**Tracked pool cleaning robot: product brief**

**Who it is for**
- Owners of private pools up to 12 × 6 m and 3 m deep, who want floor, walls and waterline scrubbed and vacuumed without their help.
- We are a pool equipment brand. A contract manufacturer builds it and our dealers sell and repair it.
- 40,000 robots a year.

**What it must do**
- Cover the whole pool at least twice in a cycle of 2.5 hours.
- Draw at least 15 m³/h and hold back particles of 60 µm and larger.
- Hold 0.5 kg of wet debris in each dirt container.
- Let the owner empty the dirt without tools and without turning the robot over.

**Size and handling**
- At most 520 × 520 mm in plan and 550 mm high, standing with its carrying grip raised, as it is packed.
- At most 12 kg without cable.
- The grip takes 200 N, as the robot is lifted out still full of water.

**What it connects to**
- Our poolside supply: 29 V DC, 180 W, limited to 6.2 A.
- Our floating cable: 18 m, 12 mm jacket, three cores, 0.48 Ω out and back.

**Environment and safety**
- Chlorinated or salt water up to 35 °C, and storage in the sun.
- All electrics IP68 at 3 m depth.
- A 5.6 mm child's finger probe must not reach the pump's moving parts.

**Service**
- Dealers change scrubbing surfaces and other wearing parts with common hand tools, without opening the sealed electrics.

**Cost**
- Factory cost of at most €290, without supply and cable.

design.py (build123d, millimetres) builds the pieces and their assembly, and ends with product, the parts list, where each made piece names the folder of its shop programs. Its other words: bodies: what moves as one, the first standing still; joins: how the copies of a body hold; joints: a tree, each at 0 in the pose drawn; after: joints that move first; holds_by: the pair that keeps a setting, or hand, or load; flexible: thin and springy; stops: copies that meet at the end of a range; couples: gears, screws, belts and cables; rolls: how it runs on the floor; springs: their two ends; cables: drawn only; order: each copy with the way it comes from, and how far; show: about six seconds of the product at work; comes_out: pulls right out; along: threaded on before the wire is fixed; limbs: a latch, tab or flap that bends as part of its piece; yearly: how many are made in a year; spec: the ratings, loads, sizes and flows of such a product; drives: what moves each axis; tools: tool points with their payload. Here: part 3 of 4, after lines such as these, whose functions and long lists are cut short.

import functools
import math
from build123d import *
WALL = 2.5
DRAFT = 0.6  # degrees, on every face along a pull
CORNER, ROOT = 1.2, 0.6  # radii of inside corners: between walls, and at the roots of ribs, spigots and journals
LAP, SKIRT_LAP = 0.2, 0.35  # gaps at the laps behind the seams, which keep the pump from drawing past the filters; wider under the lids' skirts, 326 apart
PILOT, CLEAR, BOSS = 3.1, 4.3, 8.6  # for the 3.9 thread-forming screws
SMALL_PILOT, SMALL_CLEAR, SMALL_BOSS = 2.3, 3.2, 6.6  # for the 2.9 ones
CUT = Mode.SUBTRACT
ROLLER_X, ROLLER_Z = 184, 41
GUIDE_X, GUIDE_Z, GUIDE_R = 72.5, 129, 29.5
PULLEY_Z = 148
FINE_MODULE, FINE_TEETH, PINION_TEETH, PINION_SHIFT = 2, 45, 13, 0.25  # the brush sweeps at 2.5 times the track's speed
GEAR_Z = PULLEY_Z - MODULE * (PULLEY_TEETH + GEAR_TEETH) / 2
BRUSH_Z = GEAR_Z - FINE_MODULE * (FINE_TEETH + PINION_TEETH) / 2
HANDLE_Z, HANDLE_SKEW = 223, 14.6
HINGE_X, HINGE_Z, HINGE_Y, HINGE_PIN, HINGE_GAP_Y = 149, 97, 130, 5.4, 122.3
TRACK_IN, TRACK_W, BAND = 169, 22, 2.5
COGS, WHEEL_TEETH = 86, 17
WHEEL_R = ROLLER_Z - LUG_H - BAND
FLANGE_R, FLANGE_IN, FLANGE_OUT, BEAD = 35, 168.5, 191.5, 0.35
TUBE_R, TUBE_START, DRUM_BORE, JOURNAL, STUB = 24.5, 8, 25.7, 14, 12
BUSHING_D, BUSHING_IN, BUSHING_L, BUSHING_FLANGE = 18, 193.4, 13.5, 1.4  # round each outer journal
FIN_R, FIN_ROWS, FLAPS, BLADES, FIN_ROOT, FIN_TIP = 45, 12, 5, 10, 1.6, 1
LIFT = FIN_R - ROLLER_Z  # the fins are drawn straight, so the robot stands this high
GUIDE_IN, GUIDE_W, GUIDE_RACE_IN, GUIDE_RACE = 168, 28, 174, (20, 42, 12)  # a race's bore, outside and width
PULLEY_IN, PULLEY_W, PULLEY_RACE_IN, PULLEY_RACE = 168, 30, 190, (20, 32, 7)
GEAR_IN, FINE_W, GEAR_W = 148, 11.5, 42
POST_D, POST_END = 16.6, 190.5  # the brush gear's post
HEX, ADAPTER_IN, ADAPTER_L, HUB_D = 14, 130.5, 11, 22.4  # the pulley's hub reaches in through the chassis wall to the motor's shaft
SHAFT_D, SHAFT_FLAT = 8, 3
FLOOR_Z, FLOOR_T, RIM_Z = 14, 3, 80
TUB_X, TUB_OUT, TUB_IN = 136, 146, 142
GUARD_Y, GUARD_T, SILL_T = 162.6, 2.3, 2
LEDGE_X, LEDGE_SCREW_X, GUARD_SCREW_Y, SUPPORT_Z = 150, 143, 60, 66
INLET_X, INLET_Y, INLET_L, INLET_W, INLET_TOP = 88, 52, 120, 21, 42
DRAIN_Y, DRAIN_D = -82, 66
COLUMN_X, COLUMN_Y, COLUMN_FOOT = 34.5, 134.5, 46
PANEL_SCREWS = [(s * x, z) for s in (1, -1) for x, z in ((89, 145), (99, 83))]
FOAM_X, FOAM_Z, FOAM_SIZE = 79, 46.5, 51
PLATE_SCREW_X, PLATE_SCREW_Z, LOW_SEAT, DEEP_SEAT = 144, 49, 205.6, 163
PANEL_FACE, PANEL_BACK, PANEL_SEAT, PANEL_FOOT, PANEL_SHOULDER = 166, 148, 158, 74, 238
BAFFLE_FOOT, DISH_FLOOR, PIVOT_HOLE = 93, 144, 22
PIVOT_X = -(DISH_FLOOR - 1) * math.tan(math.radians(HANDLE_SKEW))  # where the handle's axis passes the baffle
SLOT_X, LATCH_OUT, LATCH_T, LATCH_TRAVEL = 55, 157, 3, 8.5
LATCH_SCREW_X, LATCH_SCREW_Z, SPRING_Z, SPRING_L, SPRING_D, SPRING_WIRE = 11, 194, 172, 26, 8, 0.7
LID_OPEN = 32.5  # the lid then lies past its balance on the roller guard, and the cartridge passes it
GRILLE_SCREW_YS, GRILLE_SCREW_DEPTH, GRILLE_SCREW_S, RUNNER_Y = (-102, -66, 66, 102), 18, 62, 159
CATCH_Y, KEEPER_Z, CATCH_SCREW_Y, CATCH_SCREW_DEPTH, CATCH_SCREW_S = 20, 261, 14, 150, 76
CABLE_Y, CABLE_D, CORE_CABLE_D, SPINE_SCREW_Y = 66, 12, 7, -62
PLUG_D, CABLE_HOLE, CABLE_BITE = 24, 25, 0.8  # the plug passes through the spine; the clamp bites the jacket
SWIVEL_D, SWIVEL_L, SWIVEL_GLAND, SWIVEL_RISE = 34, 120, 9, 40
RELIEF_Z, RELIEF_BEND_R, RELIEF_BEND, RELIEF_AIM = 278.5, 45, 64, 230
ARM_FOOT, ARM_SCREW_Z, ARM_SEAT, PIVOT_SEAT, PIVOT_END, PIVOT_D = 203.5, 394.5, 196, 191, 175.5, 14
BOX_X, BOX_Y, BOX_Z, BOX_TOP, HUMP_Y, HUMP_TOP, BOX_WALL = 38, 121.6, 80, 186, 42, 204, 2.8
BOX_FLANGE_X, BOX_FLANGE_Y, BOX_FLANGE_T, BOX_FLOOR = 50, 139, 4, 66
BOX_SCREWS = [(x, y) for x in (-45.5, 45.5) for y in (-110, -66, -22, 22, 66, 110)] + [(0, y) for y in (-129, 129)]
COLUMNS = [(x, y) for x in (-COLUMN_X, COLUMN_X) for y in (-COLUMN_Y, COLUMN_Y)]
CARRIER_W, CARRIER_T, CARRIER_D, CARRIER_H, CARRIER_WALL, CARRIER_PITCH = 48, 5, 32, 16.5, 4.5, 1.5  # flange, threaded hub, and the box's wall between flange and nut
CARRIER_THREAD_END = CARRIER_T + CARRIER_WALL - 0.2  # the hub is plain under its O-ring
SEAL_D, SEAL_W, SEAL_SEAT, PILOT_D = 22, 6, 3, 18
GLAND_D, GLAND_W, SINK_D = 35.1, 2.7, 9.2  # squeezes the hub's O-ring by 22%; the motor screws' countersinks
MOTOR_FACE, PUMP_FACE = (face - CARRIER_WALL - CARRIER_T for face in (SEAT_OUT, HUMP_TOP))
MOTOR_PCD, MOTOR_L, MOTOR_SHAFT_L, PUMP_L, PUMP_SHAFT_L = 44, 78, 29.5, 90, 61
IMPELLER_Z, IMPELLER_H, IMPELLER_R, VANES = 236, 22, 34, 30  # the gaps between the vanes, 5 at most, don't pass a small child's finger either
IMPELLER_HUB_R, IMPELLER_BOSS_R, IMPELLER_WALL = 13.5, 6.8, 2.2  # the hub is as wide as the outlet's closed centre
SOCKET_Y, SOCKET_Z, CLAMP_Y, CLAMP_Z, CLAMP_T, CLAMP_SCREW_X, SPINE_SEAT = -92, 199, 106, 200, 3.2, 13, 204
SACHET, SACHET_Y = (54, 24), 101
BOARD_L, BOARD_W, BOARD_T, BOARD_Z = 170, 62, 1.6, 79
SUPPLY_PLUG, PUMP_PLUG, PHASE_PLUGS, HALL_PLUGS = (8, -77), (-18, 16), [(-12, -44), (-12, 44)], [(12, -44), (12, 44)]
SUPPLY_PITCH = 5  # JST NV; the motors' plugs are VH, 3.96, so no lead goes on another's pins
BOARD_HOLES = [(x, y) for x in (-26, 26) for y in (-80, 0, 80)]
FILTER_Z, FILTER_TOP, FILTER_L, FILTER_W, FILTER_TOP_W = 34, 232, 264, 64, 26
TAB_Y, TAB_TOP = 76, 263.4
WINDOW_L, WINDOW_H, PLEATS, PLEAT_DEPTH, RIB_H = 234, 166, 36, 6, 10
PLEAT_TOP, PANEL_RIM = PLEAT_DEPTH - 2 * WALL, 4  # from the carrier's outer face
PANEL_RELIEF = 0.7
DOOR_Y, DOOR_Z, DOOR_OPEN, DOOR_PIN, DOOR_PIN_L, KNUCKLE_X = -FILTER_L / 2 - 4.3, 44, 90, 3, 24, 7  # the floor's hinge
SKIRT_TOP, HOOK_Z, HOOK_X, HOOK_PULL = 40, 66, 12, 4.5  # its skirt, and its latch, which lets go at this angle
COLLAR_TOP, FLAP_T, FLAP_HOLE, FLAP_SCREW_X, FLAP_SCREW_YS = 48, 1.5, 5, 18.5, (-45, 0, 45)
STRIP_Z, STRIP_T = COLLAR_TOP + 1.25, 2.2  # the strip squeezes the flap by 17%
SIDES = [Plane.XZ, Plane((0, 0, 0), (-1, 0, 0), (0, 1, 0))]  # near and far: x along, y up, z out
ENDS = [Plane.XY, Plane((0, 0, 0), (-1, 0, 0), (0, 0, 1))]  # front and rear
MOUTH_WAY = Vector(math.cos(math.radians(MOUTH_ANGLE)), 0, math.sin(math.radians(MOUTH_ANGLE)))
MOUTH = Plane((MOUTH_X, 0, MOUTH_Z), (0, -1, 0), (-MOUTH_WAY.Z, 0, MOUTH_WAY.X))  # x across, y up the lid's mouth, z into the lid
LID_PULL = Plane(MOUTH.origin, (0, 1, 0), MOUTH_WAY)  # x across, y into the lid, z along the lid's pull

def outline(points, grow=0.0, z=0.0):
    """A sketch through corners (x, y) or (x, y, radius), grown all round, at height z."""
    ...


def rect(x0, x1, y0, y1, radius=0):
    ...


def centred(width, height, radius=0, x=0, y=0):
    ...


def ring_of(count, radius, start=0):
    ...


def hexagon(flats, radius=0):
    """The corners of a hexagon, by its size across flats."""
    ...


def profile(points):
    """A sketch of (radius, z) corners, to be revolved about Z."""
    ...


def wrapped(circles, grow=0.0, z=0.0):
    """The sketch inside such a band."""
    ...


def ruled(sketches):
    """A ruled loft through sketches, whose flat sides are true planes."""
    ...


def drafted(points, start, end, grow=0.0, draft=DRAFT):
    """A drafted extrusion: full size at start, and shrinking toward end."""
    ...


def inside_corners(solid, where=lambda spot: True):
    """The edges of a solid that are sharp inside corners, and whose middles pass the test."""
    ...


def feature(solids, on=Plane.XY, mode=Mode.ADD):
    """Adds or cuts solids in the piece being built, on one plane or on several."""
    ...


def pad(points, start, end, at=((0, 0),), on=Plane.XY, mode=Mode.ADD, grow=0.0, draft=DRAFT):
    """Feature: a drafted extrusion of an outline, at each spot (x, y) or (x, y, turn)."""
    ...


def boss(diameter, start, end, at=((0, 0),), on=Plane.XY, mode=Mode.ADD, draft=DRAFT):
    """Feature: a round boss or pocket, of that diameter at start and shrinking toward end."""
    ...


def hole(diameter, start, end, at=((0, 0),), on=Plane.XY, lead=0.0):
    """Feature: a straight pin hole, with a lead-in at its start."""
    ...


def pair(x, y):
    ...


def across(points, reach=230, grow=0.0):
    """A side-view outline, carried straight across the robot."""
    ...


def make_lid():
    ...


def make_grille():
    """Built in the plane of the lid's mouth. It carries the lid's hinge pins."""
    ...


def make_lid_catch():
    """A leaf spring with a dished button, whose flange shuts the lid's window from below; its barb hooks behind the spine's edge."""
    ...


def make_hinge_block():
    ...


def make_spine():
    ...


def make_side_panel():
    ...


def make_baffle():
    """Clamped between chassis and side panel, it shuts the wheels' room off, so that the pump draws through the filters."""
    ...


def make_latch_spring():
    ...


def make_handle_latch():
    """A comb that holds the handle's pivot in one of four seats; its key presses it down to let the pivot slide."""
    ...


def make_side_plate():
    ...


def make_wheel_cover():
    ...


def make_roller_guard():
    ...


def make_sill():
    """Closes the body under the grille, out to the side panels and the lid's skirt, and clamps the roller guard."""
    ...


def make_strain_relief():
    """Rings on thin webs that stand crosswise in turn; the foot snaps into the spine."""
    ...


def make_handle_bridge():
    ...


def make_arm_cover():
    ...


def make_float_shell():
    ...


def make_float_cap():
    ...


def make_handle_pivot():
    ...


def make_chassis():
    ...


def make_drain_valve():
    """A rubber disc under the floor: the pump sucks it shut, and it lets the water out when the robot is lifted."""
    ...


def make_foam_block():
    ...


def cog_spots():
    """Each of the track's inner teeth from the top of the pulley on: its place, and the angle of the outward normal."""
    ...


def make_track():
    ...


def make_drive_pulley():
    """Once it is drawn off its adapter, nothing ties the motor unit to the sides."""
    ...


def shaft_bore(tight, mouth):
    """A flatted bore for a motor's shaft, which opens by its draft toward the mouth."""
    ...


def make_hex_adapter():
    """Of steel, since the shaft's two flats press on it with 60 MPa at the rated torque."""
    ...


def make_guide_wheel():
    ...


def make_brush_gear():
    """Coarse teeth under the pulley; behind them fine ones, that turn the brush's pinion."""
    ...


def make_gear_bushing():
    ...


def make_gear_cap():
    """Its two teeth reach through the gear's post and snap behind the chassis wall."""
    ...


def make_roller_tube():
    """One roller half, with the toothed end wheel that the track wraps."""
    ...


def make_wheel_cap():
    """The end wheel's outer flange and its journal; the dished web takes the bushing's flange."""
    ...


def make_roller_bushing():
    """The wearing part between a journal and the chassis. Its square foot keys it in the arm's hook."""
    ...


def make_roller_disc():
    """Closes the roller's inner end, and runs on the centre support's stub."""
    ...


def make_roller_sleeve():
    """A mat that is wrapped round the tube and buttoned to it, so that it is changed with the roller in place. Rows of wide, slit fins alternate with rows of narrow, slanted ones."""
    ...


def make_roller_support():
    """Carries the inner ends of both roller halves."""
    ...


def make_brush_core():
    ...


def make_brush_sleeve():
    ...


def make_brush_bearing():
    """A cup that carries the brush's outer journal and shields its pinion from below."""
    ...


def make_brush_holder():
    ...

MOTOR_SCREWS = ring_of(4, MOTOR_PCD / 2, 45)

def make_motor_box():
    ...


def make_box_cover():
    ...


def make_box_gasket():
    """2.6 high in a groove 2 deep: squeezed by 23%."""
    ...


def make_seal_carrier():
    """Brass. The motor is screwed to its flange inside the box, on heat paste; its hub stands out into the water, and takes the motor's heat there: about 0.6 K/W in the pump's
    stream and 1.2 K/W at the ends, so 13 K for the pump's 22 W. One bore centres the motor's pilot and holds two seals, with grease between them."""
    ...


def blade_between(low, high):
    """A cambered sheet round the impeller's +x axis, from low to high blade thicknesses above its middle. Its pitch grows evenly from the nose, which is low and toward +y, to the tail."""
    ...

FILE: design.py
def blade_plan(grow=0.0):
    return outline([(4, -3.5), (23, -24.5, 3), (IMPELLER_R + 0.5, -10, 24), (IMPELLER_R + 0.5, 10, 24), (23, 24.5, 3), (4, 3.5)], grow)


def make_impeller():
    """It turns anticlockwise, seen from above, and drives the water up. The hub is cored from below."""
    hub, room, roof = IMPELLER_HUB_R, IMPELLER_HUB_R - IMPELLER_WALL, IMPELLER_H - WALL
    with BuildPart() as impeller:
        extrude(Plane.XY.offset(-10) * blade_plan(), IMPELLER_H + 20, dir=(0, 0, 1))
        boss(2 * IMPELLER_R, -10, IMPELLER_H + 10, mode=Mode.INTERSECT, draft=0)
        add(blade_between(-0.5, 0.5), mode=Mode.INTERSECT)
        with PolarLocations(0, 3):
            add(impeller.part)
        revolve(profile([(0, 0), (hub - 0.2, 0, 1.2), (hub, IMPELLER_H / 2), (hub - 0.2, IMPELLER_H, 1.2), (0, IMPELLER_H)]), Axis.Z)
        revolve(profile([(IMPELLER_BOSS_R - 0.4, 0), (room + 0.2, 0), (room - 0.2, roof, CORNER), (IMPELLER_BOSS_R, roof, CORNER)]), Axis.Z, mode=CUT)
        add(shaft_bore(PUMP_FACE + PUMP_SHAFT_L - IMPELLER_Z, 0), mode=CUT)
        hole(4.3, IMPELLER_H, 0)
    return impeller.part


def make_cable_clamp():
    r = CABLE_D / 2 - CABLE_BITE
    with BuildPart() as clamp:
        with BuildSketch(Plane.XZ):
            with Locations((0, CLAMP_T / 2 - 1)):
                Rectangle(2 * CLAMP_SCREW_X + 10, CLAMP_T)
            Circle(r + CLAMP_T)
            Circle(r, mode=CUT)
            add(outline(rect(-20, 20, -20, -1)), mode=CUT)
        extrude(amount=5, both=True)
        hole(CLEAR, -2, CLAMP_T, pair(CLAMP_SCREW_X, 0))
    return clamp.part


def make_control_board():
    with BuildPart() as board:
        with BuildSketch():
            RectangleRounded(BOARD_W, BOARD_L, 3)
            with Locations(*BOARD_HOLES):
                Circle(1.6, mode=CUT)
        extrude(amount=BOARD_T)
    return board.part


# ================================================================ Filter cartridges

FILTER_SLOPE = math.atan2((FILTER_W - FILTER_TOP_W) / 2, FILTER_TOP - FILTER_Z)
FILTER_FACE = Plane(((FILTER_W + FILTER_TOP_W) / 4, 0, (FILTER_Z + FILTER_TOP) / 2), (0, 1, 0), (math.cos(FILTER_SLOPE), 0, math.sin(FILTER_SLOPE)))
BARBS = [(x, y) for x in (-80, 0, 80) for y in (-WINDOW_H / 2, WINDOW_H / 2)]


def carrier_body(inset=0.0):
    share = lambda z: (z - FILTER_Z) / (FILTER_TOP - FILTER_Z)
    section = lambda z: outline(centred(FILTER_W + (FILTER_TOP_W - FILTER_W) * share(z), FILTER_L - 5 * share(z), 4), -inset, z)
    return ruled([section(FILTER_Z - bool(inset)), section(FILTER_TOP - inset)])


def make_filter_carrier():
    with BuildPart() as carrier:
        add(carrier_body())
        for side in (1, -1):  # the cheeks of the floor's hinge
            cheek = wrapped([(DOOR_Y, DOOR_Z, 3.4), (1 - FILTER_L / 2, DOOR_Z - 2.4, 1), (1 - FILTER_L / 2, DOOR_Z + 8, 0.5)])
            extrude(Plane.YZ.offset(side * (KNUCKLE_X + 0.3)) * cheek, DOOR_PIN_L / 2 - KNUCKLE_X - 0.3, dir=(side, 0, 0))
        hole(DOOR_PIN, DOOR_PIN_L / 2, -DOOR_PIN_L / 2, [(DOOR_Y, DOOR_Z)], Plane.YZ, 0.3)
        barb = [(-1.2, -9), (-0.4, -9), (2.3, -1.2), (2.3, 0), (-1.2, 0)]  # for the floor's latch
        extrude(Plane.YZ * outline([(FILTER_L / 2 + y, HOOK_Z + z) for y, z in barb]), HOOK_X - 2, both=True)
        pad(centred(3.2, 36, 1), FILTER_TOP, TAB_TOP, [(0, -TAB_Y), (0, TAB_Y)])  # finger tabs; the shut lid holds the cartridge down on its inlet by them
        add(carrier_body(WALL), mode=CUT)
        hole(3, FILTER_TOP, FILTER_TOP - WALL - 1, [(0, -TAB_Y / 2), (0, TAB_Y / 2)])  # let the air out
        pad(centred(WINDOW_L, WINDOW_H, 3), 1, -WALL - 1, on=[FILTER_FACE, Plane(Rot(0, 0, 180) * FILTER_FACE.location)], mode=CUT, grow=0.4, draft=6.5)
    return carrier.part


def make_filter_floor():
    """The cartridge's door: hinged at one end and latched at the other, it drops open to let the debris out. Its skirt holds the carrier's walls in;
    its collar sits over the chassis inlet and carries the flap."""
    inlet, under, plan = centred(INLET_W, INLET_L, 1.5, y=INLET_Y), FILTER_Z - WALL, centred(FILTER_W, FILTER_L, 4)
    screws = [(FLAP_SCREW_X, INLET_Y + y) for y in FLAP_SCREW_YS]
    knuckle = [(DOOR_Y - 3.2, under), (DOOR_Y + 3.4, under), (DOOR_Y + 3.4, DOOR_Z + 4.4, 3.4), (DOOR_Y - 3.2, DOOR_Z + 4.4)]  # its flat top is the door's stop
    arm = [(0.8, SKIRT_TOP - HOOK_Z), (0.8, under - HOOK_Z), (3.6, under - HOOK_Z), (3.6, SKIRT_TOP - HOOK_Z), (4.9, 0), (5.3, 6), (7, 12, 0.8), (5, 12.6, 0.8), (3.2, 6.5), (0.8, 1.1), (0.8, 0.1), (2.5, 0.1)]
    with BuildPart() as floor:
        pad(plan, under, SKIRT_TOP, grow=2.7)
        pad(plan, FILTER_Z, SKIRT_TOP + 1, mode=CUT, grow=LAP, draft=-3)
        for x in (-KNUCKLE_X, KNUCKLE_X - 3):
            add(Plane.YZ.offset(x) * drafted(knuckle, 0, 3, draft=0) & drafted(rect(x, x + 3, DOOR_Y - 3.2, DOOR_Y + 3.4), under, DOOR_Z + 5))
        hole(DOOR_PIN + 0.25, KNUCKLE_X, -KNUCKLE_X, [(DOOR_Y, DOOR_Z)], Plane.YZ, 0.3)
        extrude(Plane.YZ * outline([(FILTER_L / 2 + y, HOOK_Z + z, *rest) for y, z, *rest in arm]), HOOK_X, both=True)
        pad(centred(FILTER_W - 6, 2.4), under, FLOOR_Z + FLOOR_T, [(0, -125), (0, 125)])  # feet, and two ribs between them
        pad(centred(2.2, 250), under, under - 10, pair(24, 0))
        pad(inlet, FILTER_Z, COLLAR_TOP, grow=2 * WALL)
        boss(SMALL_BOSS, FILTER_Z, COLLAR_TOP, screws)
        pad(inlet, under, COLLAR_TOP - WALL, mode=CUT, grow=WALL + 0.1)
        pad(inlet, COLLAR_TOP - WALL - 1, COLLAR_TOP + 1, mode=CUT, draft=0)
        boss(FLAP_HOLE - 0.1, COLLAR_TOP, STRIP_Z, screws)  # the strip is drawn down on these, not on rubber
        hole(SMALL_PILOT, STRIP_Z, FILTER_Z + 3, screws, lead=0.3)
    return floor.part


FLAP = rect(-INLET_W / 2 - 4, FLAP_SCREW_X + 4.7, -INLET_L / 2 - 4, INLET_L / 2 + 4, 2)


def make_inlet_flap():
    with BuildPart() as flap:
        extrude(outline(FLAP), FLAP_T, dir=(0, 0, 1))
        hole(FLAP_HOLE, 0, FLAP_T, [(FLAP_SCREW_X, y) for y in FLAP_SCREW_YS])
    return flap.part


def make_flap_strip():
    with BuildPart() as strip:
        pad(centred(8, INLET_L - 10, 2), 0, STRIP_T)
        hole(SMALL_CLEAR, 0, STRIP_T, [(0, y) for y in FLAP_SCREW_YS])
    return strip.part


def barb_slots(inset=0.2):
    """In the filter panel's flange, under its barbs; they reach this far into the window."""
    return [rect(x - 7.5, x + 7.5, y - math.copysign(inset, y), y + math.copysign(1.1, y)) for x, y in BARBS]


def make_filter_panel():
    """Its flange lies inside the carrier, so the flow presses it on its seat, and presses the pleats on the star ribs. Six barbs keep it there while the pump stands."""
    window, diagonal = centred(WINDOW_L, WINDOW_H, 3), math.degrees(math.atan2(WINDOW_H, WINDOW_L))
    with BuildPart() as panel:
        for turn, length in ((0, WINDOW_L), (90, WINDOW_H), (diagonal, math.hypot(WINDOW_L, WINDOW_H)), (-diagonal, math.hypot(WINDOW_L, WINDOW_H))):
            pad(centred(length, 2.8), PLEAT_TOP, PLEAT_TOP + RIB_H + 1, [(0, 0, turn)])
        add(ruled([outline(window, -1, 0), outline(window, -1.1, PANEL_RIM - 0.3), outline(centred(80, 56, 3), 0, PLEAT_TOP + RIB_H)]), mode=Mode.INTERSECT)  # deepest in the middle
        add(drafted(window, -WALL, PANEL_RIM, -0.2) - [drafted(window, PLEAT_TOP, z, -2.4, -DRAFT) for z in (-WALL - 1, PANEL_RIM + 1)])
        with BuildSketch(Plane.XY.offset(-2 * WALL)):
            add(outline(window, 6))
            add(outline(window, -2.3), mode=CUT)
        extrude(amount=WALL)
        add(drafted(window, -WALL, -WALL - PANEL_RELIEF, 1.6) - drafted(window, -WALL, -2 * WALL, -0.2, -DRAFT), mode=CUT)  # the rim's root is rounded in a relief, so that the flange seats flat
        fillet(inside_corners(panel.part, lambda spot: spot.Z < -WALL - 0.1), ROOT)
        add([drafted(slot, -2 * WALL, -WALL, draft=0) for slot in barb_slots()], mode=CUT)
        for x, y in BARBS:
            barb = [(y + math.copysign(1, y) * u, z) for u, z in ((-1, 0.1), (0.75, 0.1), (0.75, 0.7), (-0.3, PANEL_RIM), (-1, PANEL_RIM))]
            extrude(Plane.YZ.offset(x) * outline(barb), 7, both=True)
    return panel.part


# ================================================================ Bought parts

def make_filter_pleats():
    length, pitch, t = WINDOW_L - 5, (WINDOW_L - 5) / PLEATS, 0.6
    crests = [(pitch * k + step - length / 2, z) for k in range(PLEATS) for step, z in ((0, 0), (0.8, 0), (pitch / 2, t - PLEAT_DEPTH), (pitch / 2 + 0.8, t - PLEAT_DEPTH))] + [(length / 2, 0)]
    with BuildPart() as pleats:
        extrude(Plane.XZ * outline(crests + [(x, z - t) for x, z in crests[::-1]]), WINDOW_H / 2 - 2.5, both=True)
    return pleats.part


def make_screw(diameter, length, tapping=True):
    """A pan head screw with a cross recess: thread-forming, with a point, or ISO 7045."""
    r, head, high = diameter / 2, diameter * (0.95 if tapping else 1), diameter * 0.8
    point = [(0.2 * r, -length), (r, 0.8 * diameter - length)] if tapping else [(r - 0.4, -length), (r, 0.4 - length)]
    with BuildPart() as screw:
        revolve(profile([(0, -length), *point, (r, 0), (head, 0), (head, high, 0.5 * high), (0, high)]), Axis.Z)
        pad(centred(diameter, 0.22 * diameter), high + 0.1, 0.4 * high, [(0, 0, 0), (0, 0, 90)], mode=CUT, draft=5)
    return screw.part


def make_sunk_screw(diameter, length):
    """ISO 10642; its top face is at z = 0."""
    r, head = diameter / 2, 1.12 * diameter
    with BuildPart() as screw:
        revolve(profile([(0, -length), (r - 0.4, -length), (r, 0.4 - length), (r, r - head), (head, 0), (0, 0)]), Axis.Z)
        pad(hexagon(0.625 * diameter), 0, -0.4 * diameter, mode=CUT, draft=0)
    return screw.part


def make_spring_pin():
    """ISO 8752, as it lies in its hole."""
    with BuildPart() as pin:
        Cylinder(DOOR_PIN / 2, DOOR_PIN_L)
        chamfer(pin.edges().filter_by(GeomType.CIRCLE), 0.6, 0.3)
        Cylinder(DOOR_PIN / 2 - 0.6, DOOR_PIN_L, mode=CUT)
        with Locations((0, -DOOR_PIN / 2)):
            Box(0.36, DOOR_PIN, DOOR_PIN_L, mode=CUT)
    return pin.part


def make_carrier_nut():
    """M32 x 1.5, with a flange that closes the O-ring's groove."""
    with BuildPart() as nut:
        boss(44, 0, 1.5, draft=0)
        extrude(outline(hexagon(36, 1)), 6, dir=(0, 0, 1))
        hole(CARRIER_D, 0, 6, lead=0.3)
    return nut.part


def make_washer(bore, outside, width):
    with BuildPart() as washer:
        revolve(profile(rect(bore / 2, outside / 2, 0, width)), Axis.Z)
    return washer.part


def make_race(size, outer):
    """One ring of an open ball race; the inner one is drawn with its balls."""
    bore, outside, width = size
    step = (outside - bore) / 6
    with BuildPart() as race:
        if outer:
            revolve(profile(rect(outside / 2 - step, outside / 2, 0, width)), Axis.Z)
        else:
            revolve(profile(rect(bore / 2, bore / 2 + step, 0, width)), Axis.Z)
            with Locations(*[(*spot, width / 2) for spot in ring_of(10, bore / 2 + 1.4 * step)]):
                Sphere(0.6 * step - 0.03, rotation=(0, 0, 18))
    return race.part


def make_o_ring(bore, cord):
    with BuildPart() as ring:
        Torus((bore + cord) / 2, cord / 2)
    return ring.part


def make_shaft_seal():
    """8 x 22 x 6, and 0.2 over its seat; the open side with its spring faces the pressure, at +z."""
    r, depth = SHAFT_D / 2, (SEAL_D + 0.2 - SHAFT_D) / 2
    shape = [(0.93, 0), (1, 0.1), (1, 0.9), (0.93, 1), (0.76, 1), (0.72, 0.95), (0.72, 0.28), (0.3, 0.28), (0.25, 0.42), (0.3, 0.56), (0.4, 0.62), (0.4, 0.88), (0.3, 0.95), (0.23, 0.95), (0, 0.72), (0.205, 0.28), (0.22, 0)]
    with BuildPart() as seal:
        revolve(profile([(r + a * depth, b * SEAL_W) for a, b in shape]), Axis.Z)
    return seal.part


def motor_face():
    """Feature: the pilot, the shaft's bore and the four M4 holes of a motor whose face is at z = 0."""
    boss(PILOT_D - 0.04, -1, 2, draft=0)
    hole(SHAFT_D + 0.1, 2, -30)
    hole(4, 0, -11, MOTOR_SCREWS)


def make_gearmotor():
    """A square-flanged planetary gearbox, the brushless motor, and the cap over its Hall sensors."""
    with BuildPart() as motor:
        extrude(outline(centred(60, 60, 7)), 10, dir=(0, 0, -1))
        revolve(profile([(0, -10), (27, -10), (27, -34), (28.5, -34), (28.5, 12 - MOTOR_L), (27, 12 - MOTOR_L), (27, -MOTOR_L, 3), (0, -MOTOR_L)]), Axis.Z)
        motor_face()
    return motor.part


def make_pump_motor():
    with BuildPart() as motor:
        revolve(profile([(0, 0), (31.5, 0, 2), (31.5, 14 - PUMP_L), (30, 14 - PUMP_L), (30, 3 - PUMP_L, 2), (11, 3 - PUMP_L), (10, -PUMP_L), (0, -PUMP_L)]), Axis.Z)
        motor_face()
    return motor.part


def make_motor_shaft(length, flat_from, flats, tapped=0):
    """8 mm stainless, hardened and ground under the seals' lips. Its flats end in ramps that don't cut the lips."""
    flat = [(SHAFT_D / 2 + 0.1, flat_from - 3), (SHAFT_D, flat_from - 3), (SHAFT_D, length), (SHAFT_FLAT, length), (SHAFT_FLAT, flat_from)]
    with BuildPart() as shaft:
        revolve(profile([(0, -29.9), (SHAFT_D / 2, -29.9), (SHAFT_D / 2, length - 0.8), (SHAFT_D / 2 - 0.5, length), (0, length)]), Axis.Z)
        feature([across(flat, SHAFT_D)], ENDS[:flats], CUT)
        if tapped:
            hole(4, length, length - tapped)
    return shaft.part


def make_socket():
    """Its flange lies on z = 0 with an O-ring under it; M16 through the wall, M20 for the plug."""
    with BuildPart() as socket:
        revolve(profile([(0, -11), (8, -11), (8, 0), (9.1, 0), (9.1, 1.5), (11.9, 1.5), (11.9, 0), (14, 0), (14, 3), (10, 3), (10, 12), (7.5, 12), (7.5, 5), (0, 5)]), Axis.Z)
    return socket.part


def make_socket_nut():
    with BuildPart() as nut:
        extrude(outline(hexagon(22)), 5, dir=(0, 0, 1))
        hole(16, 0, 5)
    return nut.part


def make_plug():
    with BuildPart() as plug:
        revolve(profile([(0, 5), (7.4, 5), (7.4, 12.1), (10, 12.1), (10, 3.2), (PLUG_D / 2, 3.2), (PLUG_D / 2, 18, 1), (6.5, 18), (5.5, 23), (CORE_CABLE_D / 2, 23), (CORE_CABLE_D / 2, 16), (0, 16)]), Axis.Z)
        hole(3, 19, 15.5, ring_of(4, 8.8))
    return plug.part


def make_grommet():
    """A blind grommet for a wall 2 thick, whose middle is at z = 0."""
    r = PIVOT_HOLE / 2
    with BuildPart() as grommet:
        revolve(profile([(0, -0.6), (r - 2.5, -0.6), (r - 2.5, -3), (r + 2, -3, 1), (r + 2, -1), (r, -1), (r, 0), (0, 0)]), Axis.Z)
        mirror(about=Plane.XY)
    return grommet.part


def make_swivel():
    """Two tapered halves that turn on each other, with a gland at each end."""
    r, middle = SWIVEL_D / 2, SWIVEL_L / 2
    with BuildPart() as swivel:
        revolve(profile([(0, 14), (CABLE_D / 2, 14), (CABLE_D / 2, 0), (SWIVEL_GLAND, 0), (SWIVEL_GLAND + 2, 18), (r, 26, 4), (r, middle - 0.5), (r - 1, middle), (0, middle)]), Axis.Z)
        mirror(about=Plane.XY.offset(middle))
    return swivel.part


def make_desiccant():
    with BuildPart() as bag:
        extrude(outline(centred(*SACHET, 5)), 10, dir=(0, 0, 1))
        fillet(bag.edges().group_by(Axis.Z)[-1], 3.5)
    return bag.part


# ================================================================ Assembly

BODY = Pos(0, 0, LIFT)
UP = Rot(180, 0, 0)  # a screw driven from below, or from inside
HANDLE = Rot(0, 0, -HANDLE_SKEW)
RELIEF = Location((0, CABLE_Y, RELIEF_Z), RELIEF_AIM)
SWIVEL = Plane(Pos(-422, -295, SWIVEL_GLAND * math.cos(math.radians(SWIVEL_RISE)) - LIFT) * Rot(0, 0, 34) * Rot(0, 90 - SWIVEL_RISE, 0))  # one end rests on the floor


def on_sides(spots, out=0, turn=0):
    """Places on the near side and then on the far one, at spots (x, z)."""
    return [BODY * side.location * Location((*spot, out), turn) for side in SIDES for spot in spots]


def on_ends(spots, z=0):
    """Places at the front and then at the rear, at spots (x, y)."""
    return [BODY * end.location * Pos(*spot, z) for end in ENDS for spot in spots]


def wheel_turn(x):
    """The turn at which an end wheel's gaps take the track's teeth, and a row of fins stands under the axle."""
    meshed = min(cog_spots(), key=lambda spot: (spot[0] - Vector(math.copysign(ROLLER_X + WHEEL_R, x), ROLLER_Z)).length)[1]
    return min((meshed + 360 * k / WHEEL_TEETH for k in range(WHEEL_TEETH)), key=lambda turn: abs(math.remainder(turn, 360 / FIN_ROWS)))


if __name__ == "__main__":
    ORIGIN, PULLEY, GEAR, BRUSH, GUIDES = [(0, 0)], [(0, PULLEY_Z)], [(0, GEAR_Z)], [(0, BRUSH_Z)], pair(GUIDE_X, GUIDE_Z)
    sides, ends = on_sides(ORIGIN), on_ends(ORIGIN)
    rollers = [BODY * side.location * Location((x, z, 0), wheel_turn(x)) for side in SIDES for x, z in pair(ROLLER_X, ROLLER_Z)]
    brushes = on_sides(BRUSH, 0, 90 + 180 / PINION_TEETH)
    filters = on_ends([(INLET_X, 0)])
    filter_faces = [place * Rot(0, 0, turn) * FILTER_FACE.location for place in filters for turn in (0, 180)]
    carriers = on_sides(PULLEY, MOTOR_FACE) + [BODY * Pos(0, 0, PUMP_FACE)]
    latch_guides = on_sides(pair(LATCH_SCREW_X, LATCH_SCREW_Z), LATCH_OUT - 1.1)

    chassis, drain_valve, foam_block, track = make_chassis(), make_drain_valve(), make_foam_block(), make_track()
    lid, grille, catch, hinge_block, sill, spine = make_lid(), make_grille(), make_lid_catch(), make_hinge_block(), make_sill(), make_spine()
    side_panel, handle_latch, side_plate, wheel_cover, roller_guard = make_side_panel(), make_handle_latch(), make_side_plate(), make_wheel_cover(), make_roller_guard()
    handle_bridge, arm_cover, float_shell, float_cap, handle_pivot = make_handle_bridge(), make_arm_cover(), make_float_shell(), make_float_cap(), make_handle_pivot()
    drive_pulley, hex_adapter, guide_wheel = make_drive_pulley(), make_hex_adapter(), make_guide_wheel()
    brush_gear, gear_bushing, gear_cap = make_brush_gear(), make_gear_bushing(), make_gear_cap()
    roller_tube, wheel_cap, roller_disc, roller_sleeve, roller_support = make_roller_tube(), make_wheel_cap(), make_roller_disc(), make_roller_sleeve(), make_roller_support()
    brush_core, brush_sleeve, brush_bearing, brush_holder = make_brush_core(), make_brush_sleeve(), make_brush_bearing(), make_brush_holder()
    motor_box, box_cover, box_gasket, seal_carrier = make_motor_box(), make_box_cover(), make_box_gasket(), make_seal_carrier()
    impeller, cable_clamp, control_board, latch_spring = make_impeller(), make_cable_clamp(), make_control_board(), make_latch_spring()
    filter_carrier, filter_floor, inlet_flap, filter_panel = make_filter_carrier(), make_filter_floor(), make_inlet_flap(), make_filter_panel()
    filter_pleats, gearmotor, pump_motor, shaft_seal = make_filter_pleats(), make_gearmotor(), make_pump_motor(), make_shaft_seal()
    drive_shaft, pump_shaft = make_motor_shaft(MOTOR_SHAFT_L, ADAPTER_IN - MOTOR_FACE, 2), make_motor_shaft(PUMP_SHAFT_L, IMPELLER_Z - PUMP_FACE, 1, 13)
    guide_inner, guide_outer, pulley_inner, pulley_outer = (make_race(size, outer) for size in (GUIDE_RACE, PULLEY_RACE) for outer in (False, True))
    socket, socket_nut, plug, desiccant = make_socket(), make_socket_nut(), make_plug(), make_desiccant()
    strain_relief, swivel, grommet, baffle, flap_strip = make_strain_relief(), make_swivel(), make_grommet(), make_baffle(), make_flap_strip()

    hub_ring, socket_ring, washer, slinger = make_o_ring(CARRIER_D, 2), make_o_ring(19, 2), make_washer(3.2, 9, 0.8), make_washer(SHAFT_D - 0.4, 26, 1.5)
    roller_bushing, carrier_nut, door_pin = make_roller_bushing(), make_carrier_nut(), make_spring_pin()
    screw_13, screw_16, screw_19, small_6, small_9, small_13 = (make_screw(*size) for size in ((3.9, 13), (3.9, 16), (3.9, 19), (2.9, 6.5), (2.9, 9.5), (2.9, 13)))
    m4_12, sunk_m4_12 = make_screw(4, 12, False), make_sunk_screw(4, 12)

    assembly = Compound(children=[
        BODY * chassis,  # Chassis-1
        *[place * drain_valve for place in on_ends([(INLET_X, DRAIN_Y)], FLOOR_Z + 1)],  # Drain valve
        *[place * foam_block for place in on_sides(pair(FOAM_X, FOAM_Z), TUB_OUT)],  # Foam block
        *[place * track for place in on_sides(ORIGIN, TRACK_IN)],  # Track
        *[place * drive_pulley for place in on_sides(PULLEY, PULLEY_IN, -90)],  # Drive pulley
        *[place * hex_adapter for place in on_sides(PULLEY, ADAPTER_IN, -90)],  # Hex adapter
        *[place * pulley_inner for place in on_sides(PULLEY, PULLEY_RACE_IN)],  # Pulley race inner
        *[place * pulley_outer for place in on_sides(PULLEY, PULLEY_RACE_IN)],  # Pulley race outer
        *[place * guide_wheel for place in on_sides(GUIDES, GUIDE_IN)],  # Guide wheel
        *[place * guide_inner for place in on_sides(GUIDES, GUIDE_RACE_IN)],  # Guide race inner
        *[place * guide_outer for place in on_sides(GUIDES, GUIDE_RACE_IN)],  # Guide race outer
        *[place * brush_gear for place in on_sides(GEAR, GEAR_IN, -90)],  # Brush gear
        *[place * gear_bushing for place in on_sides(GEAR, TUB_OUT)],  # Gear bushing
        *[place * gear_cap for place in on_sides(GEAR, POST_END)],  # Gear cap
        *[place * roller_tube for place in rollers],  # Roller tube
        *[place * roller_sleeve for place in rollers],  # Roller sleeve
        *[place * Pos(0, 0, FLANGE_OUT) * wheel_cap for place in rollers],  # Wheel cap
        *[place * Pos(0, 0, TUBE_START) * roller_disc for place in rollers],  # Roller disc
        *[place * roller_bushing for place in on_sides(pair(ROLLER_X, ROLLER_Z), BUSHING_IN)],  # Roller bushing
        *[place * roller_support for place in ends],  # Roller support
        *[place * UP * screw_13 for place in on_ends([(LEDGE_SCREW_X, 0)], SUPPORT_Z - 3)],  # Support screw
        *[place * roller_guard for place in ends],  # Roller guard
        *[place * sill for place in ends],  # Sill
        *[place * screw_13 for place in on_ends([(LEDGE_SCREW_X, y) for y in (-GUARD_SCREW_Y, GUARD_SCREW_Y)], RIM_Z + GUARD_T + SILL_T)],  # Guard screw
        *[place * brush_core for place in brushes],  # Brush core
        *[place * brush_sleeve for place in brushes],  # Brush sleeve
        *[place * brush_bearing for place in on_sides(BRUSH)],  # Brush bearing
        BODY * brush_holder,  # Brush holder-1
        *[BODY * Pos(*spot, COLUMN_FOOT - WALL) * UP * screw_16 for spot in COLUMNS],  # Holder screw
        *[place * baffle for place in sides],  # Baffle
        *[place * grommet for place in on_sides([(PIVOT_X, HANDLE_Z)], DISH_FLOOR - 1)],  # Blind grommet
        *[place * side_panel for place in sides],  # Side panel
        *[place * screw_13 for place in on_sides(PANEL_SCREWS, PANEL_SEAT + WALL)],  # Panel screw
        *[place * handle_latch for place in sides],  # Handle latch
        *[place * Rot(-90, 0, 0) * latch_spring for place in on_sides([(0, SPRING_Z)], LATCH_OUT + LATCH_T / 2)],  # Latch spring
        *[place * washer for place in latch_guides],  # Latch washer
        *[place * UP * small_6 for place in latch_guides],  # Latch screw
        *[place * wheel_cover for place in sides],  # Wheel cover
        *[place * side_plate for place in sides],  # Side plate
        *[place * screw_13 for place in on_sides(pair(PLATE_SCREW_X, PLATE_SCREW_Z), LOW_SEAT + WALL) + on_sides(GUIDES, DEEP_SEAT + WALL)],  # Plate screw
        *[place * lid for place in ends],  # Lid
        *[place * MOUTH.location * grille for place in ends],  # Grille
        *[place * LID_PULL.location * Pos(y, GRILLE_SCREW_DEPTH, GRILLE_SCREW_S - 2.9) * UP * screw_13 for place in ends for y in GRILLE_SCREW_YS],  # Grille screw
        *[place * catch for place in ends],  # Lid catch
        *[place * LID_PULL.location * Pos(*spot, CATCH_SCREW_S - 2.2) * UP * small_9 for place in ends for spot in pair(CATCH_SCREW_Y, CATCH_SCREW_DEPTH)],  # Catch screw
        *[place * hinge_block for place in on_ends([(0, -HINGE_Y), (0, HINGE_Y)])],  # Hinge block
        *[place * UP * small_13 for place in on_ends([(LEDGE_SCREW_X, y) for y in (-HINGE_Y, HINGE_Y)], RIM_Z - 3)],  # Hinge screw
        BODY * spine,  # Spine-1
        BODY * Pos(0, SPINE_SCREW_Y, SPINE_SEAT + WALL) * screw_16,  # Spine screw-1
        BODY * RELIEF * strain_relief,  # Strain relief-1
        BODY * HANDLE * handle_bridge,  # Handle bridge-1
        *[HANDLE * place * arm_cover for place in sides],  # Arm cover
        *[HANDLE * place * float_shell for place in sides],  # Float shell
        *[HANDLE * place * float_cap for place in sides],  # Float cap
        *[HANDLE * place * handle_pivot for place in on_sides([(0, HANDLE_Z)])],  # Handle pivot
        *[HANDLE * place * screw_16 for place in on_sides([(0, HANDLE_Z)], PIVOT_SEAT + WALL) + on_sides([(0, ARM_SCREW_Z)], ARM_SEAT + WALL)],  # Arm screw
        BODY * motor_box,  # Motor box-1
        BODY * box_cover,  # Box cover-1
        BODY * Pos(0, 0, BOX_Z - 2.3) * box_gasket,  # Box gasket-1
        *[BODY * Pos(*spot, BOX_Z - BOX_FLANGE_T) * UP * screw_16 for spot in BOX_SCREWS],  # Box screw
        *[BODY * Pos(*spot, BOX_Z + BOX_FLANGE_T) * screw_19 for spot in COLUMNS],  # Column screw
        *[place * gearmotor for place in on_sides(PULLEY, MOTOR_FACE)],  # Gearmotor
        *[place * drive_shaft for place in on_sides(PULLEY, MOTOR_FACE, -90)],  # Drive shaft
        BODY * Pos(0, 0, PUMP_FACE) * pump_motor,  # Pump motor-1
        BODY * Pos(0, 0, PUMP_FACE) * pump_shaft,  # Pump shaft-1
        *[place * seal_carrier for place in carriers],  # Seal carrier
        *[place * Pos(0, 0, z) * shaft_seal for place in carriers for z in (SEAL_SEAT, CARRIER_H - 0.8 - SEAL_W)],  # Shaft seal
        *[place * Pos(*spot, CARRIER_T - SINK_D / 2 + 4.48) * sunk_m4_12 for place in carriers for spot in MOTOR_SCREWS],  # Motor screw
        *[place * Pos(0, 0, CARRIER_T + CARRIER_WALL - GLAND_W + 1.1) * hub_ring for place in carriers],  # Hub O-ring
        *[place * Pos(0, 0, CARRIER_T + CARRIER_WALL) * carrier_nut for place in carriers],  # Carrier nut
        BODY * Pos(0, 0, PUMP_FACE + CARRIER_H + 0.8) * slinger,  # Slinger-1
        BODY * Pos(0, 0, IMPELLER_Z) * impeller,  # Impeller-1
        BODY * Pos(0, 0, IMPELLER_Z + IMPELLER_H) * m4_12,  # Impeller screw-1
        BODY * Pos(0, 0, BOARD_Z) * control_board,  # Control board-1
        *[BODY * Pos(*spot, BOARD_Z + BOARD_T) * small_9 for spot in BOARD_HOLES],  # Board screw
        BODY * Pos(0, SACHET_Y, BOX_FLOOR + BOX_WALL) * desiccant,  # Desiccant-1
        BODY * Pos(0, SOCKET_Y, SOCKET_Z) * socket,  # Socket-1
        BODY * Pos(0, SOCKET_Y, SOCKET_Z + 0.75) * socket_ring,  # Socket O-ring-1
        BODY * Pos(0, SOCKET_Y, SOCKET_Z - BOX_WALL - 5) * socket_nut,  # Socket nut-1
        BODY * Pos(0, SOCKET_Y, SOCKET_Z) * plug,  # Plug-1
        BODY * Pos(0, CLAMP_Y, CLAMP_Z) * cable_clamp,  # Cable clamp-1
        *[BODY * Pos(*spot, CLAMP_Z - 1 + CLAMP_T) * screw_13 for spot in pair(CLAMP_SCREW_X, CLAMP_Y)],  # Clamp screw
        BODY * SWIVEL.location * swivel,  # Cable swivel-1
        *[place * filter_carrier for place in filters],  # Filter carrier
        *[place * filter_floor for place in filters],  # Filter floor
        *[place * Pos(0, INLET_Y, COLLAR_TOP) * inlet_flap for place in filters],  # Inlet flap
        *[place * Pos(FLAP_SCREW_X, INLET_Y, STRIP_Z) * flap_strip for place in filters],  # Flap strip
        *[place * Pos(FLAP_SCREW_X, INLET_Y + y, STRIP_Z + STRIP_T) * small_9 for place in filters for y in FLAP_SCREW_YS],  # Flap screw
        *[place * filter_panel for place in filter_faces],  # Filter panel
        *[place * Pos(0, 0, PLEAT_TOP) * filter_pleats for place in filter_faces],  # Filter pleats
        *[place * Pos(0, DOOR_Y, DOOR_Z) * Rot(0, 90, 0) * door_pin for place in filters],  # Door pin
    ])


# ================================================================ The product

def copies(name, *numbers):
    return [f"{name}-{number}" for number in numbers]


def run(name, last, first=1):
    return copies(name, *range(first, last + 1))


def made(name, material, finish, **words):
    return {name: {"folder": name.lower().replace(" ", "_"), "material": material, "finish": finish, **words}}


def tapping(size, *names):
    return {name: {"bought": f"TAPPING {size}", "material": "stainless steel 316", "finish": "stainless steel"} for name in names}


def thread(male, diameter, pitch, start, end, at=(0, 0)):
    return {"male": male, "d": diameter, "pitch": pitch, "from": [*at, start], "to": [*at, end]}


def put(names, way=(0, 0, 1), travel=30):
    return {"put": names, "from": list(way), "travel": travel}


def group(name, first, *steps):
    return {"group": name, "steps": [{"put": first}, *steps]}


def lifted(x, y, z):
    return [x, y, z + LIFT]


def hinge(name, at, axis=(0, 1, 0), **words):
    return {"name": name, "type": "hinge", "on": "frame", "moves": name, "at": lifted(*at), "axis": list(axis), **words}


def cable(diameter, finish, *points):
    return {"d": diameter, "finish": finish, "through": [["frame", lifted(*at), list(way)] for at, way in points]}


def motor_lead(x, y, bend, turn_x):
    """From a gearmotor down to its plug, by a hairpin toward the box's end."""
    out, start, end = math.copysign(1, y), PULLEY_Z - math.sqrt(27 ** 2 - x * x), BOARD_TOP + bend
    hand, far = math.copysign(1, x), out * (BOX_Y - 9.5 - bend)
    return [((x, y, start), BOTTOM), ((x, y + out * bend, start - bend), (0, out, 0)), ((turn_x - hand * bend, far, end + 7), (0, out, 0)), ((turn_x, far + out * bend, end + 5), (hand, 0, 0)),
            ((turn_x + hand * bend, far, end + 3), (0, -out, 0)), ((x, y + out * bend, end), (0, -out, 0)), ((x, y, BOARD_TOP), BOTTOM)]


def supply_wire(pin):
    """From the socket round the near gearmotor, and by a hairpin short of the pump to its pin of the plug, counted from the middle one."""
    y, z, plug_x, plug_y = SOCKET_Y + 4 * pin, BOARD_TOP + 11.5 + 2.8 * pin, SUPPLY_PLUG[0] + SUPPLY_PITCH * pin, SUPPLY_PLUG[1]
    return [((4, y, SOCKET_Z - 11), BOTTOM), ((11, y, 177), (1, 0, -0.55)), ((31.5, y, PULLEY_Z), BOTTOM), ((31.5, y, z + 12), BOTTOM), ((31.5, y + 12, z), (0, 1, 0)), ((31.5, -44, z), (0, 1, 0)),
            ((16, -28.5, z), (-1, 0, 0)), ((0.5, -44, z), (0, -1, 0)), ((plug_x, plug_y + z - BOARD_TOP, z), (0, -1, 0)), ((plug_x, plug_y, BOARD_TOP), BOTTOM)]


def pump_lead(step):
    """From the pump motor once round under it, and down to its plug."""
    (x, y), r, z = PUMP_PLUG, 20 + 0.8 * step, BOARD_TOP + 8
    return [((-r, 9, PUMP_FACE + 3 - PUMP_L), BOTTOM), ((-r, 0, z + 1), (0, -1, 0)), ((0, -r, z + 1), (1, 0, 0)), ((r, 0, z), (0, 1, 0)), ((0, r, z), (-1, 0, 0)), ((x + 8, y + step + 1, z), (-1, -0.2, 0)), ((x, y + step, BOARD_TOP), BOTTOM)]


GREY, BLUE, WHITE, BLACK, PALE = "#72909f plastic", "#2a86ee plastic", "#ecece6 plastic", "black plastic", "#8ea6b3 plastic"
POM, TOP, BOTTOM = "acetal (POM)", (0, 0, 1), (0, 0, -1)
GEARMOTOR = "brushless planetary gear motor 24 V 20 W, 50:1, 60 rpm, with Hall sensors and a hardened stainless shaft"
PUMP_MOTOR = "DC motor 24 V 80 W, 2800 rpm, with a thermal cut-out and a hardened stainless shaft"
FLANGE_THREADS = [thread(False, 4, 0.7, 0, -11, at) for at in MOTOR_SCREWS]
SIDE_NAMES = [(1, "near", -1), (2, "far", 1)]  # a copy's number, its side, and the way out along y
END_NAMES = [(1, "front", 1), (2, "rear", -1)]
CORNERS = [(1, "near front", 1, -1), (2, "near rear", -1, -1), (3, "far rear", -1, 1), (4, "far front", 1, 1)]
HANDLE_WAY = Vector(math.sin(math.radians(HANDLE_SKEW)), math.cos(math.radians(HANDLE_SKEW)), 0)
HANDLE_FOLD, HANDLE_ASIDE, CATCH_PRESS, CARTRIDGE_OUT = 88, 60, 6.5, 520


def lid_opened(end, hand):
    return {f"{end} catch": CATCH_PRESS, f"{end} lid": LID_OPEN, "handle": -hand * HANDLE_ASIDE}


def motor_unit_steps():
    steps, inside = [], [put(["Socket O-ring-1"]), put(["Socket-1"]), put(["Socket nut-1"], BOTTOM, 130)]
    for k, way, motor in ((1, (0, -1, 0), ["Gearmotor-1", "Drive shaft-1"]), (2, (0, 1, 0), ["Gearmotor-2", "Drive shaft-2"]), (3, TOP, ["Pump motor-1", "Pump shaft-1"])):
        steps += [group(f"carrier {k}", copies("Seal carrier", k), put(copies("Shaft seal", 2 * k - 1), way, 18), put(copies("Shaft seal", 2 * k), way, 12)),
                  group(f"motor {k}", motor, put([f"@carrier {k}"], way, 65), put(run("Motor screw", 4 * k, 4 * k - 3), way))]
        inside += [put([f"@motor {k}"], BOTTOM, 185) if way == TOP else {"put": [f"@motor {k}"], "path": [[0, -25 * way[1], 0], [0, 0, -110]]},
                   put(copies("Hub O-ring", k), way, 60), put(copies("Carrier nut", k), way, 60)]
    cover = group("cover", ["Box cover-1"], put(["Control board-1"]), put(run("Board screw", 6)), put(["Desiccant-1"]), put(["Box gasket-1"]))
    # The six plugs are mated while the cover is still 100 from the box
    return [*steps, cover, group("motor unit", ["Motor box-1"], *inside, put(["@cover"], BOTTOM), put(run("Box screw", len(BOX_SCREWS)), BOTTOM), put(["Slinger-1"], TOP, 50), put(["Impeller-1"]), put(["Impeller screw-1"])),
            put(["@motor unit"], TOP, 150), put(run("Column screw", 4), TOP, 130)]


def brush_steps():
    halves = [group(f"brush {k}", copies("Brush core", k), put(copies("Brush bearing", k), (0, -out, 0), 170), put(copies("Brush sleeve", k), (0, -out, 0), 135)) for k, _, out in SIDE_NAMES]
    return [*halves, put(["@brush 1"], BOTTOM, 60), put(["@brush 2"], BOTTOM, 60), put(["Brush holder-1"], BOTTOM, 40), put(run("Holder screw", 4), BOTTOM, 50)]


def cartridge_steps(k, end, hand):
    """One end's filter cartridge. Its panels go in through the open bottom."""
    faces = [(2 * k - 1, Vector(hand * FILTER_FACE.z_dir.X, 0, FILTER_FACE.z_dir.Z)), (2 * k, Vector(-hand * FILTER_FACE.z_dir.X, 0, FILTER_FACE.z_dir.Z))]
    panels = [group(f"panel {n}", copies("Filter panel", n), put(copies("Filter pleats", n), -way, 12)) for n, way in faces]
    door = group(f"{end} door", copies("Filter floor", k), put(copies("Inlet flap", k)), put(copies("Flap strip", k)), put(run("Flap screw", 3 * k, 3 * k - 2)))
    seated = [{"put": [f"@panel {n}"], "path": [list(way * -9), [0, 0, -200]]} for n, way in faces]
    return [*panels, door, group(f"{end} cartridge", copies("Filter carrier", k), *seated, put([f"@{end} door"], BOTTOM, 60), put(copies("Door pin", k), (hand, 0, 0))), put([f"@{end} cartridge"], TOP, 200),
            put(copies("Roller guard", k)), put(copies("Sill", k)), put(copies("Guard screw", 2 * k - 1, 2 * k))]


def gear_steps(k, _, out):
    way = (0, out, 0)
    return [put(copies("Gear bushing", k), way, 60), put(copies("Brush gear", k), way, 60), put(copies("Gear cap", k), way, 60), put(copies("Baffle", k), way, 70)]


def end_steps(k, end, hand):
    """One end's lid and roller."""
    inward, (near, far) = (-hand * MOUTH_WAY.X, 0, -MOUTH_WAY.Z), (1, 4) if hand > 0 else (2, 3)
    blocks = [{"put": copies("Hinge block", n), "path": [[0, way * 5.4, 0], [-20 * hand, 0, -20]]} for n, way in ((2 * k - 1, hand), (2 * k, -hand))]
    steps = [group(f"{end} lid", copies("Lid", k), put(copies("Lid catch", k), inward, 130), put(copies("Catch screw", 2 * k - 1, 2 * k), inward), put(copies("Grille", k), inward, 90), put(run("Grille screw", 4 * k, 4 * k - 3), inward), *blocks),
             put([f"@{end} lid"], TOP, 200), put(copies("Hinge screw", 2 * k - 1, 2 * k), BOTTOM, 70)]
    for n, out in ((near, -1), (far, 1)):
        steps += [group(f"roller half {n}", copies("Roller tube", n), {"put": copies("Roller sleeve", n), "in_place": "wound"}, put(copies("Roller disc", n), (0, -out, 0)), put(copies("Wheel cap", n), (0, out, 0)), put(copies("Roller bushing", n), (0, out, 0)))]
    return steps + [group(f"{end} roller", copies("Roller support", k), put([f"@roller half {near}"], (0, -1, 0)), put([f"@roller half {far}"], (0, 1, 0))),
                    put([f"@{end} roller"], BOTTOM, 90), put(copies("Support screw", k), BOTTOM, 70)]


def side_steps(k, side, out):
    """One side's panel, wheels, track and covers."""
    way, inward, two = (0, out, 0), (0, -out, 0), (2 * k - 1, 2 * k)
    steps = [group(f"{side} panel", copies("Side panel", k), put(copies("Handle latch", k), inward), put(copies("Latch spring", k), inward), put(copies("Latch washer", *two), inward), put(copies("Latch screw", *two), inward)),
             put([f"@{side} panel"], way, 70), put(run("Panel screw", 4 * k, 4 * k - 3), way, 50),
             put(copies("Foam block", *two), way, 60), put(copies("Hex adapter", k), way, 60),
             group(f"{side} pulley", copies("Drive pulley", k), put([f"Pulley race outer-{k}", f"Pulley race inner-{k}"], way)), put([f"@{side} pulley"], way, 70)]
    for n in two:
        steps += [group(f"guide {n}", copies("Guide wheel", n), put([f"Guide race outer-{n}", f"Guide race inner-{n}"], way)), put([f"@guide {n}"], way, 40)]
    return steps + [{"put": copies("Track", k), "in_place": "wound"}, put(copies("Wheel cover", k), way, 45), put(copies("Side plate", k), way, 60), put(copies("Plate screw", *two, *(n + 4 for n in two)), way, 60)]


def handle_steps():
    steps = [put(["Handle bridge-1"], TOP, 100)]
    for k, side, out in SIDE_NAMES:
        way = tuple(HANDLE_WAY * out)
        steps += [{"put": copies("Handle pivot", k), "path": [list(HANDLE_WAY * (-64 * out)), [0, 0, 90]]},
                  group(f"{side} float", copies("Float shell", k), put(copies("Float cap", k), way)),
                  put([f"@{side} float"], way, 160), put(copies("Arm cover", k), way, 40), put(copies("Arm screw", k, k + 2), way, 45),
                  {"put": copies("Blind grommet", k), "path": [[0, -15 * out, 0], [-30 * out, 0, 0], [0, 0, 90]]}]
    return steps


RELIEF_TIP = RELIEF * Pos(RELIEF_BEND_R, 0, 0) * Rot(0, RELIEF_BEND, 0) * Pos(-RELIEF_BEND_R, 0, 0)
BOARD_TOP = BOARD_Z + BOARD_T + 9  # the mouths of the board's sockets

product = {
    "name": "Tracked pool cleaning robot",
    "yearly": 40000,
    "pieces": {
        **made("Chassis", "ABS", "#e6e0c8 plastic"), **made("Drain valve", "rubber EPDM", "black rubber"), **made("Foam block", "foam", "#f0eee4 plastic"),
        **made("Track", "TPU", "#cfcbb2 plastic"), **made("Drive pulley", POM, WHITE), **made("Hex adapter", "sintered stainless steel", "stainless steel"), **made("Guide wheel", POM, WHITE),
        **made("Brush gear", POM, WHITE), **made("Gear bushing", "HDPE", WHITE), **made("Gear cap", POM, WHITE),
        **made("Roller tube", "PP", WHITE), **made("Roller sleeve", "TPE", "#a3a9af plastic"), **made("Wheel cap", POM, WHITE), **made("Roller disc", POM, WHITE), **made("Roller bushing", "HDPE", WHITE),
        **made("Roller support", POM, GREY), **made("Roller guard", "PC", "clear"), **made("Sill", "ASA", GREY),
        **made("Brush core", POM, WHITE), **made("Brush sleeve", "TPE", "#c3c7ca plastic"), **made("Brush bearing", "HDPE", WHITE), **made("Brush holder", "PC", "clear"),
        **made("Baffle", "ABS", GREY), **made("Side panel", "ASA", GREY), **made("Handle latch", POM, GREY), **made("Latch spring", "stainless steel 304", "stainless steel"),
        **made("Wheel cover", "PC", "clear"), **made("Side plate", "ASA", GREY), **made("Spine", "ASA", GREY),
        **made("Lid", "ASA", BLUE), **made("Grille", "ASA", "#1238a8 plastic"), **made("Lid catch", POM, PALE), **made("Hinge block", POM, GREY),
        **made("Handle bridge", "ASA", GREY), **made("Arm cover", "ASA", GREY), **made("Float shell", "ASA", BLUE), **made("Float cap", "ASA", BLUE), **made("Handle pivot", POM, PALE),
        **made("Motor box", "PBT-GF30", BLACK), **made("Box cover", "PBT-GF30", BLACK), **made("Box gasket", "rubber EPDM", "black rubber"),
        **made("Seal carrier", "brass CW617N", "brass", threads=[thread(True, CARRIER_D, CARRIER_PITCH, CARRIER_H, CARRIER_THREAD_END)]),
        **made("Impeller", "PP-GF30", BLACK), **made("Cable clamp", POM, BLACK), **made("Control board", "FR4", "green"),
        **made("Filter carrier", "PP", PALE), **made("Filter floor", "PP", PALE), **made("Inlet flap", "rubber EPDM", "black rubber"), **made("Flap strip", "PP", PALE), **made("Filter panel", "ABS", WHITE),
        **tapping("3.9x13", "Support screw", "Guard screw", "Panel screw", "Plate screw", "Grille screw", "Clamp screw"),
        **tapping("3.9x16", "Holder screw", "Spine screw", "Arm screw", "Box screw"), **tapping("3.9x19", "Column screw"),
        **tapping("2.9x6.5", "Latch screw"), **tapping("2.9x9.5", "Catch screw", "Board screw", "Flap screw"), **tapping("2.9x13", "Hinge screw"),
        "Motor screw": {"bought": "ISO10642 M4x12 with locking patch", "material": "stainless steel 316", "finish": "stainless steel"},
        "Impeller screw": {"bought": "ISO7045 M4x12 with locking patch", "material": "stainless steel 316", "finish": "stainless steel"},
        "Latch washer": {"bought": "large washer ISO7093 M3, 9 x 0.8, A4", "material": "stainless steel 316", "finish": "stainless steel", "grams": 0.35},
        "Hub O-ring": {"bought": "ORING 32x2"}, "Socket O-ring": {"bought": "ORING 19x2"},
        "Shaft seal": {"bought": "pressure shaft seal 8 x 22 x 6, 5 bar, FKM, stainless spring, greased", "material": "rubber FKM", "finish": "black rubber", "grams": 4.4},
        "Slinger": {"bought": "pump shaft slinger ring 8 x 26 x 1.5, EPDM", "material": "rubber EPDM", "finish": "black rubber", "grams": 0.8},
        "Carrier nut": {"bought": "flanged lock nut M32 x 1.5, brass", "material": "brass CW617N", "finish": "brass", "grams": 21, "threads": [thread(False, CARRIER_D, CARRIER_PITCH, 0, 6)]},
        "Door pin": {"bought": "slotted spring pin ISO 8752 3 x 24, heavy duty, stainless", "material": "stainless spring steel 301", "finish": "stainless steel", "grams": 0.8, "flexible": True},
        "Gearmotor": {"bought": GEARMOTOR, "material": "steel", "finish": "zinc steel", "grams": 820, "threads": FLANGE_THREADS},
        "Drive shaft": {"bought": GEARMOTOR, "material": "stainless steel 316", "finish": "stainless steel", "grams": 22},
        "Pump motor": {"bought": PUMP_MOTOR, "material": "steel", "finish": "zinc steel", "grams": 965, "threads": FLANGE_THREADS},
        "Pump shaft": {"bought": PUMP_MOTOR, "material": "stainless steel 316", "finish": "stainless steel", "grams": 33, "threads": [thread(False, 4, 0.7, PUMP_SHAFT_L, PUMP_SHAFT_L - 13)]},
        **{f"{wheel} race {ring}": {"bought": "open plastic ball bearing {} x {} x {}, acetal rings and glass balls".format(*size), "material": POM, "finish": WHITE, "grams": grams}
           for wheel, size, grams in (("Guide", GUIDE_RACE, 8), ("Pulley", PULLEY_RACE, 2.5)) for ring in ("inner", "outer")},
        "Socket": {"bought": "panel socket, 3 poles, 30 V 10 A, IP68, M16", "material": "PA6-GF30", "finish": BLACK, "grams": 11, "threads": [thread(True, 16, 1.5, 0, -11), thread(True, 20, 1, 3, 12)]},
        "Socket nut": {"bought": "lock nut M16 x 1.5, polyamide", "material": "PA6", "finish": BLACK, "grams": 1.3, "threads": [thread(False, 16, 1.5, 0, 5)]},
        "Plug": {"bought": "cable plug with screw collar, 3 poles, 30 V 10 A, IP68", "material": "PA6-GF30", "finish": BLACK, "grams": 12, "threads": [thread(False, 20, 1, 3.2, 12)]},
        "Strain relief": {"bought": "segmented snap-in bend protector for 12 mm cable, 25 mm hole", "material": "TPU", "finish": BLACK, "grams": 16},
        "Cable swivel": {"bought": "in-line cable swivel with slip rings, 3 poles, 30 V 10 A, IP68", "material": POM, "finish": WHITE, "grams": 130},
        "Blind grommet": {"bought": "blind grommet for a 22 mm hole in a 2 mm wall", "material": "rubber EPDM", "finish": "black rubber", "grams": 1.9},
        "Desiccant": {"bought": "silica gel sachet 10 g", "material": "fabric", "finish": "white fabric", "grams": 10},
        "Filter pleats": {"bought": "pleated polyester filter medium, 50 micron, 229 x 161", "material": "fabric", "finish": "white fabric", "grams": 14},
    },
    "bodies": {
        "frame": ["Chassis-1"],
        **{f"{side} drive": [f"{name}-{k}" for name in ("Drive shaft", "Hex adapter", "Drive pulley", "Pulley race outer")] for k, side, _ in SIDE_NAMES},
        **{f"{side} gear": [f"Brush gear-{k}"] for k, side, _ in SIDE_NAMES},
        **{f"{side} brush": [f"Brush core-{k}", f"Brush sleeve-{k}"] for k, side, _ in SIDE_NAMES},
        **{f"{side} latch": [f"Handle latch-{k}"] for k, side, _ in SIDE_NAMES},
        **{f"{corner} guide": [f"Guide wheel-{k}", f"Guide race outer-{k}"] for k, corner, *_ in CORNERS},
        **{f"{corner} roller": [f"{name}-{k}" for name in ("Roller tube", "Roller sleeve", "Wheel cap", "Roller disc")] for k, corner, *_ in CORNERS},
        "impeller": ["Pump shaft-1", "Slinger-1", "Impeller-1", "Impeller screw-1"],
        "handle": ["Handle bridge-1", *run("Arm cover", 2), *run("Float shell", 2), *run("Float cap", 2), *run("Handle pivot", 2), *run("Arm screw", 4)],
        **{f"{end} lid": [f"Lid-{k}", f"Grille-{k}", f"Lid catch-{k}", *run("Grille screw", 4 * k, 4 * k - 3), *run("Catch screw", 2 * k, 2 * k - 1)] for k, end, _ in END_NAMES},
        **{f"{end} cartridge": [f"Filter carrier-{k}", f"Door pin-{k}", *run("Filter panel", 2 * k, 2 * k - 1), *run("Filter pleats", 2 * k, 2 * k - 1)] for k, end, _ in END_NAMES},
        **{f"{end} door": [f"Filter floor-{k}", f"Inlet flap-{k}", f"Flap strip-{k}", *run("Flap screw", 3 * k, 3 * k - 2)] for k, end, _ in END_NAMES},
    },
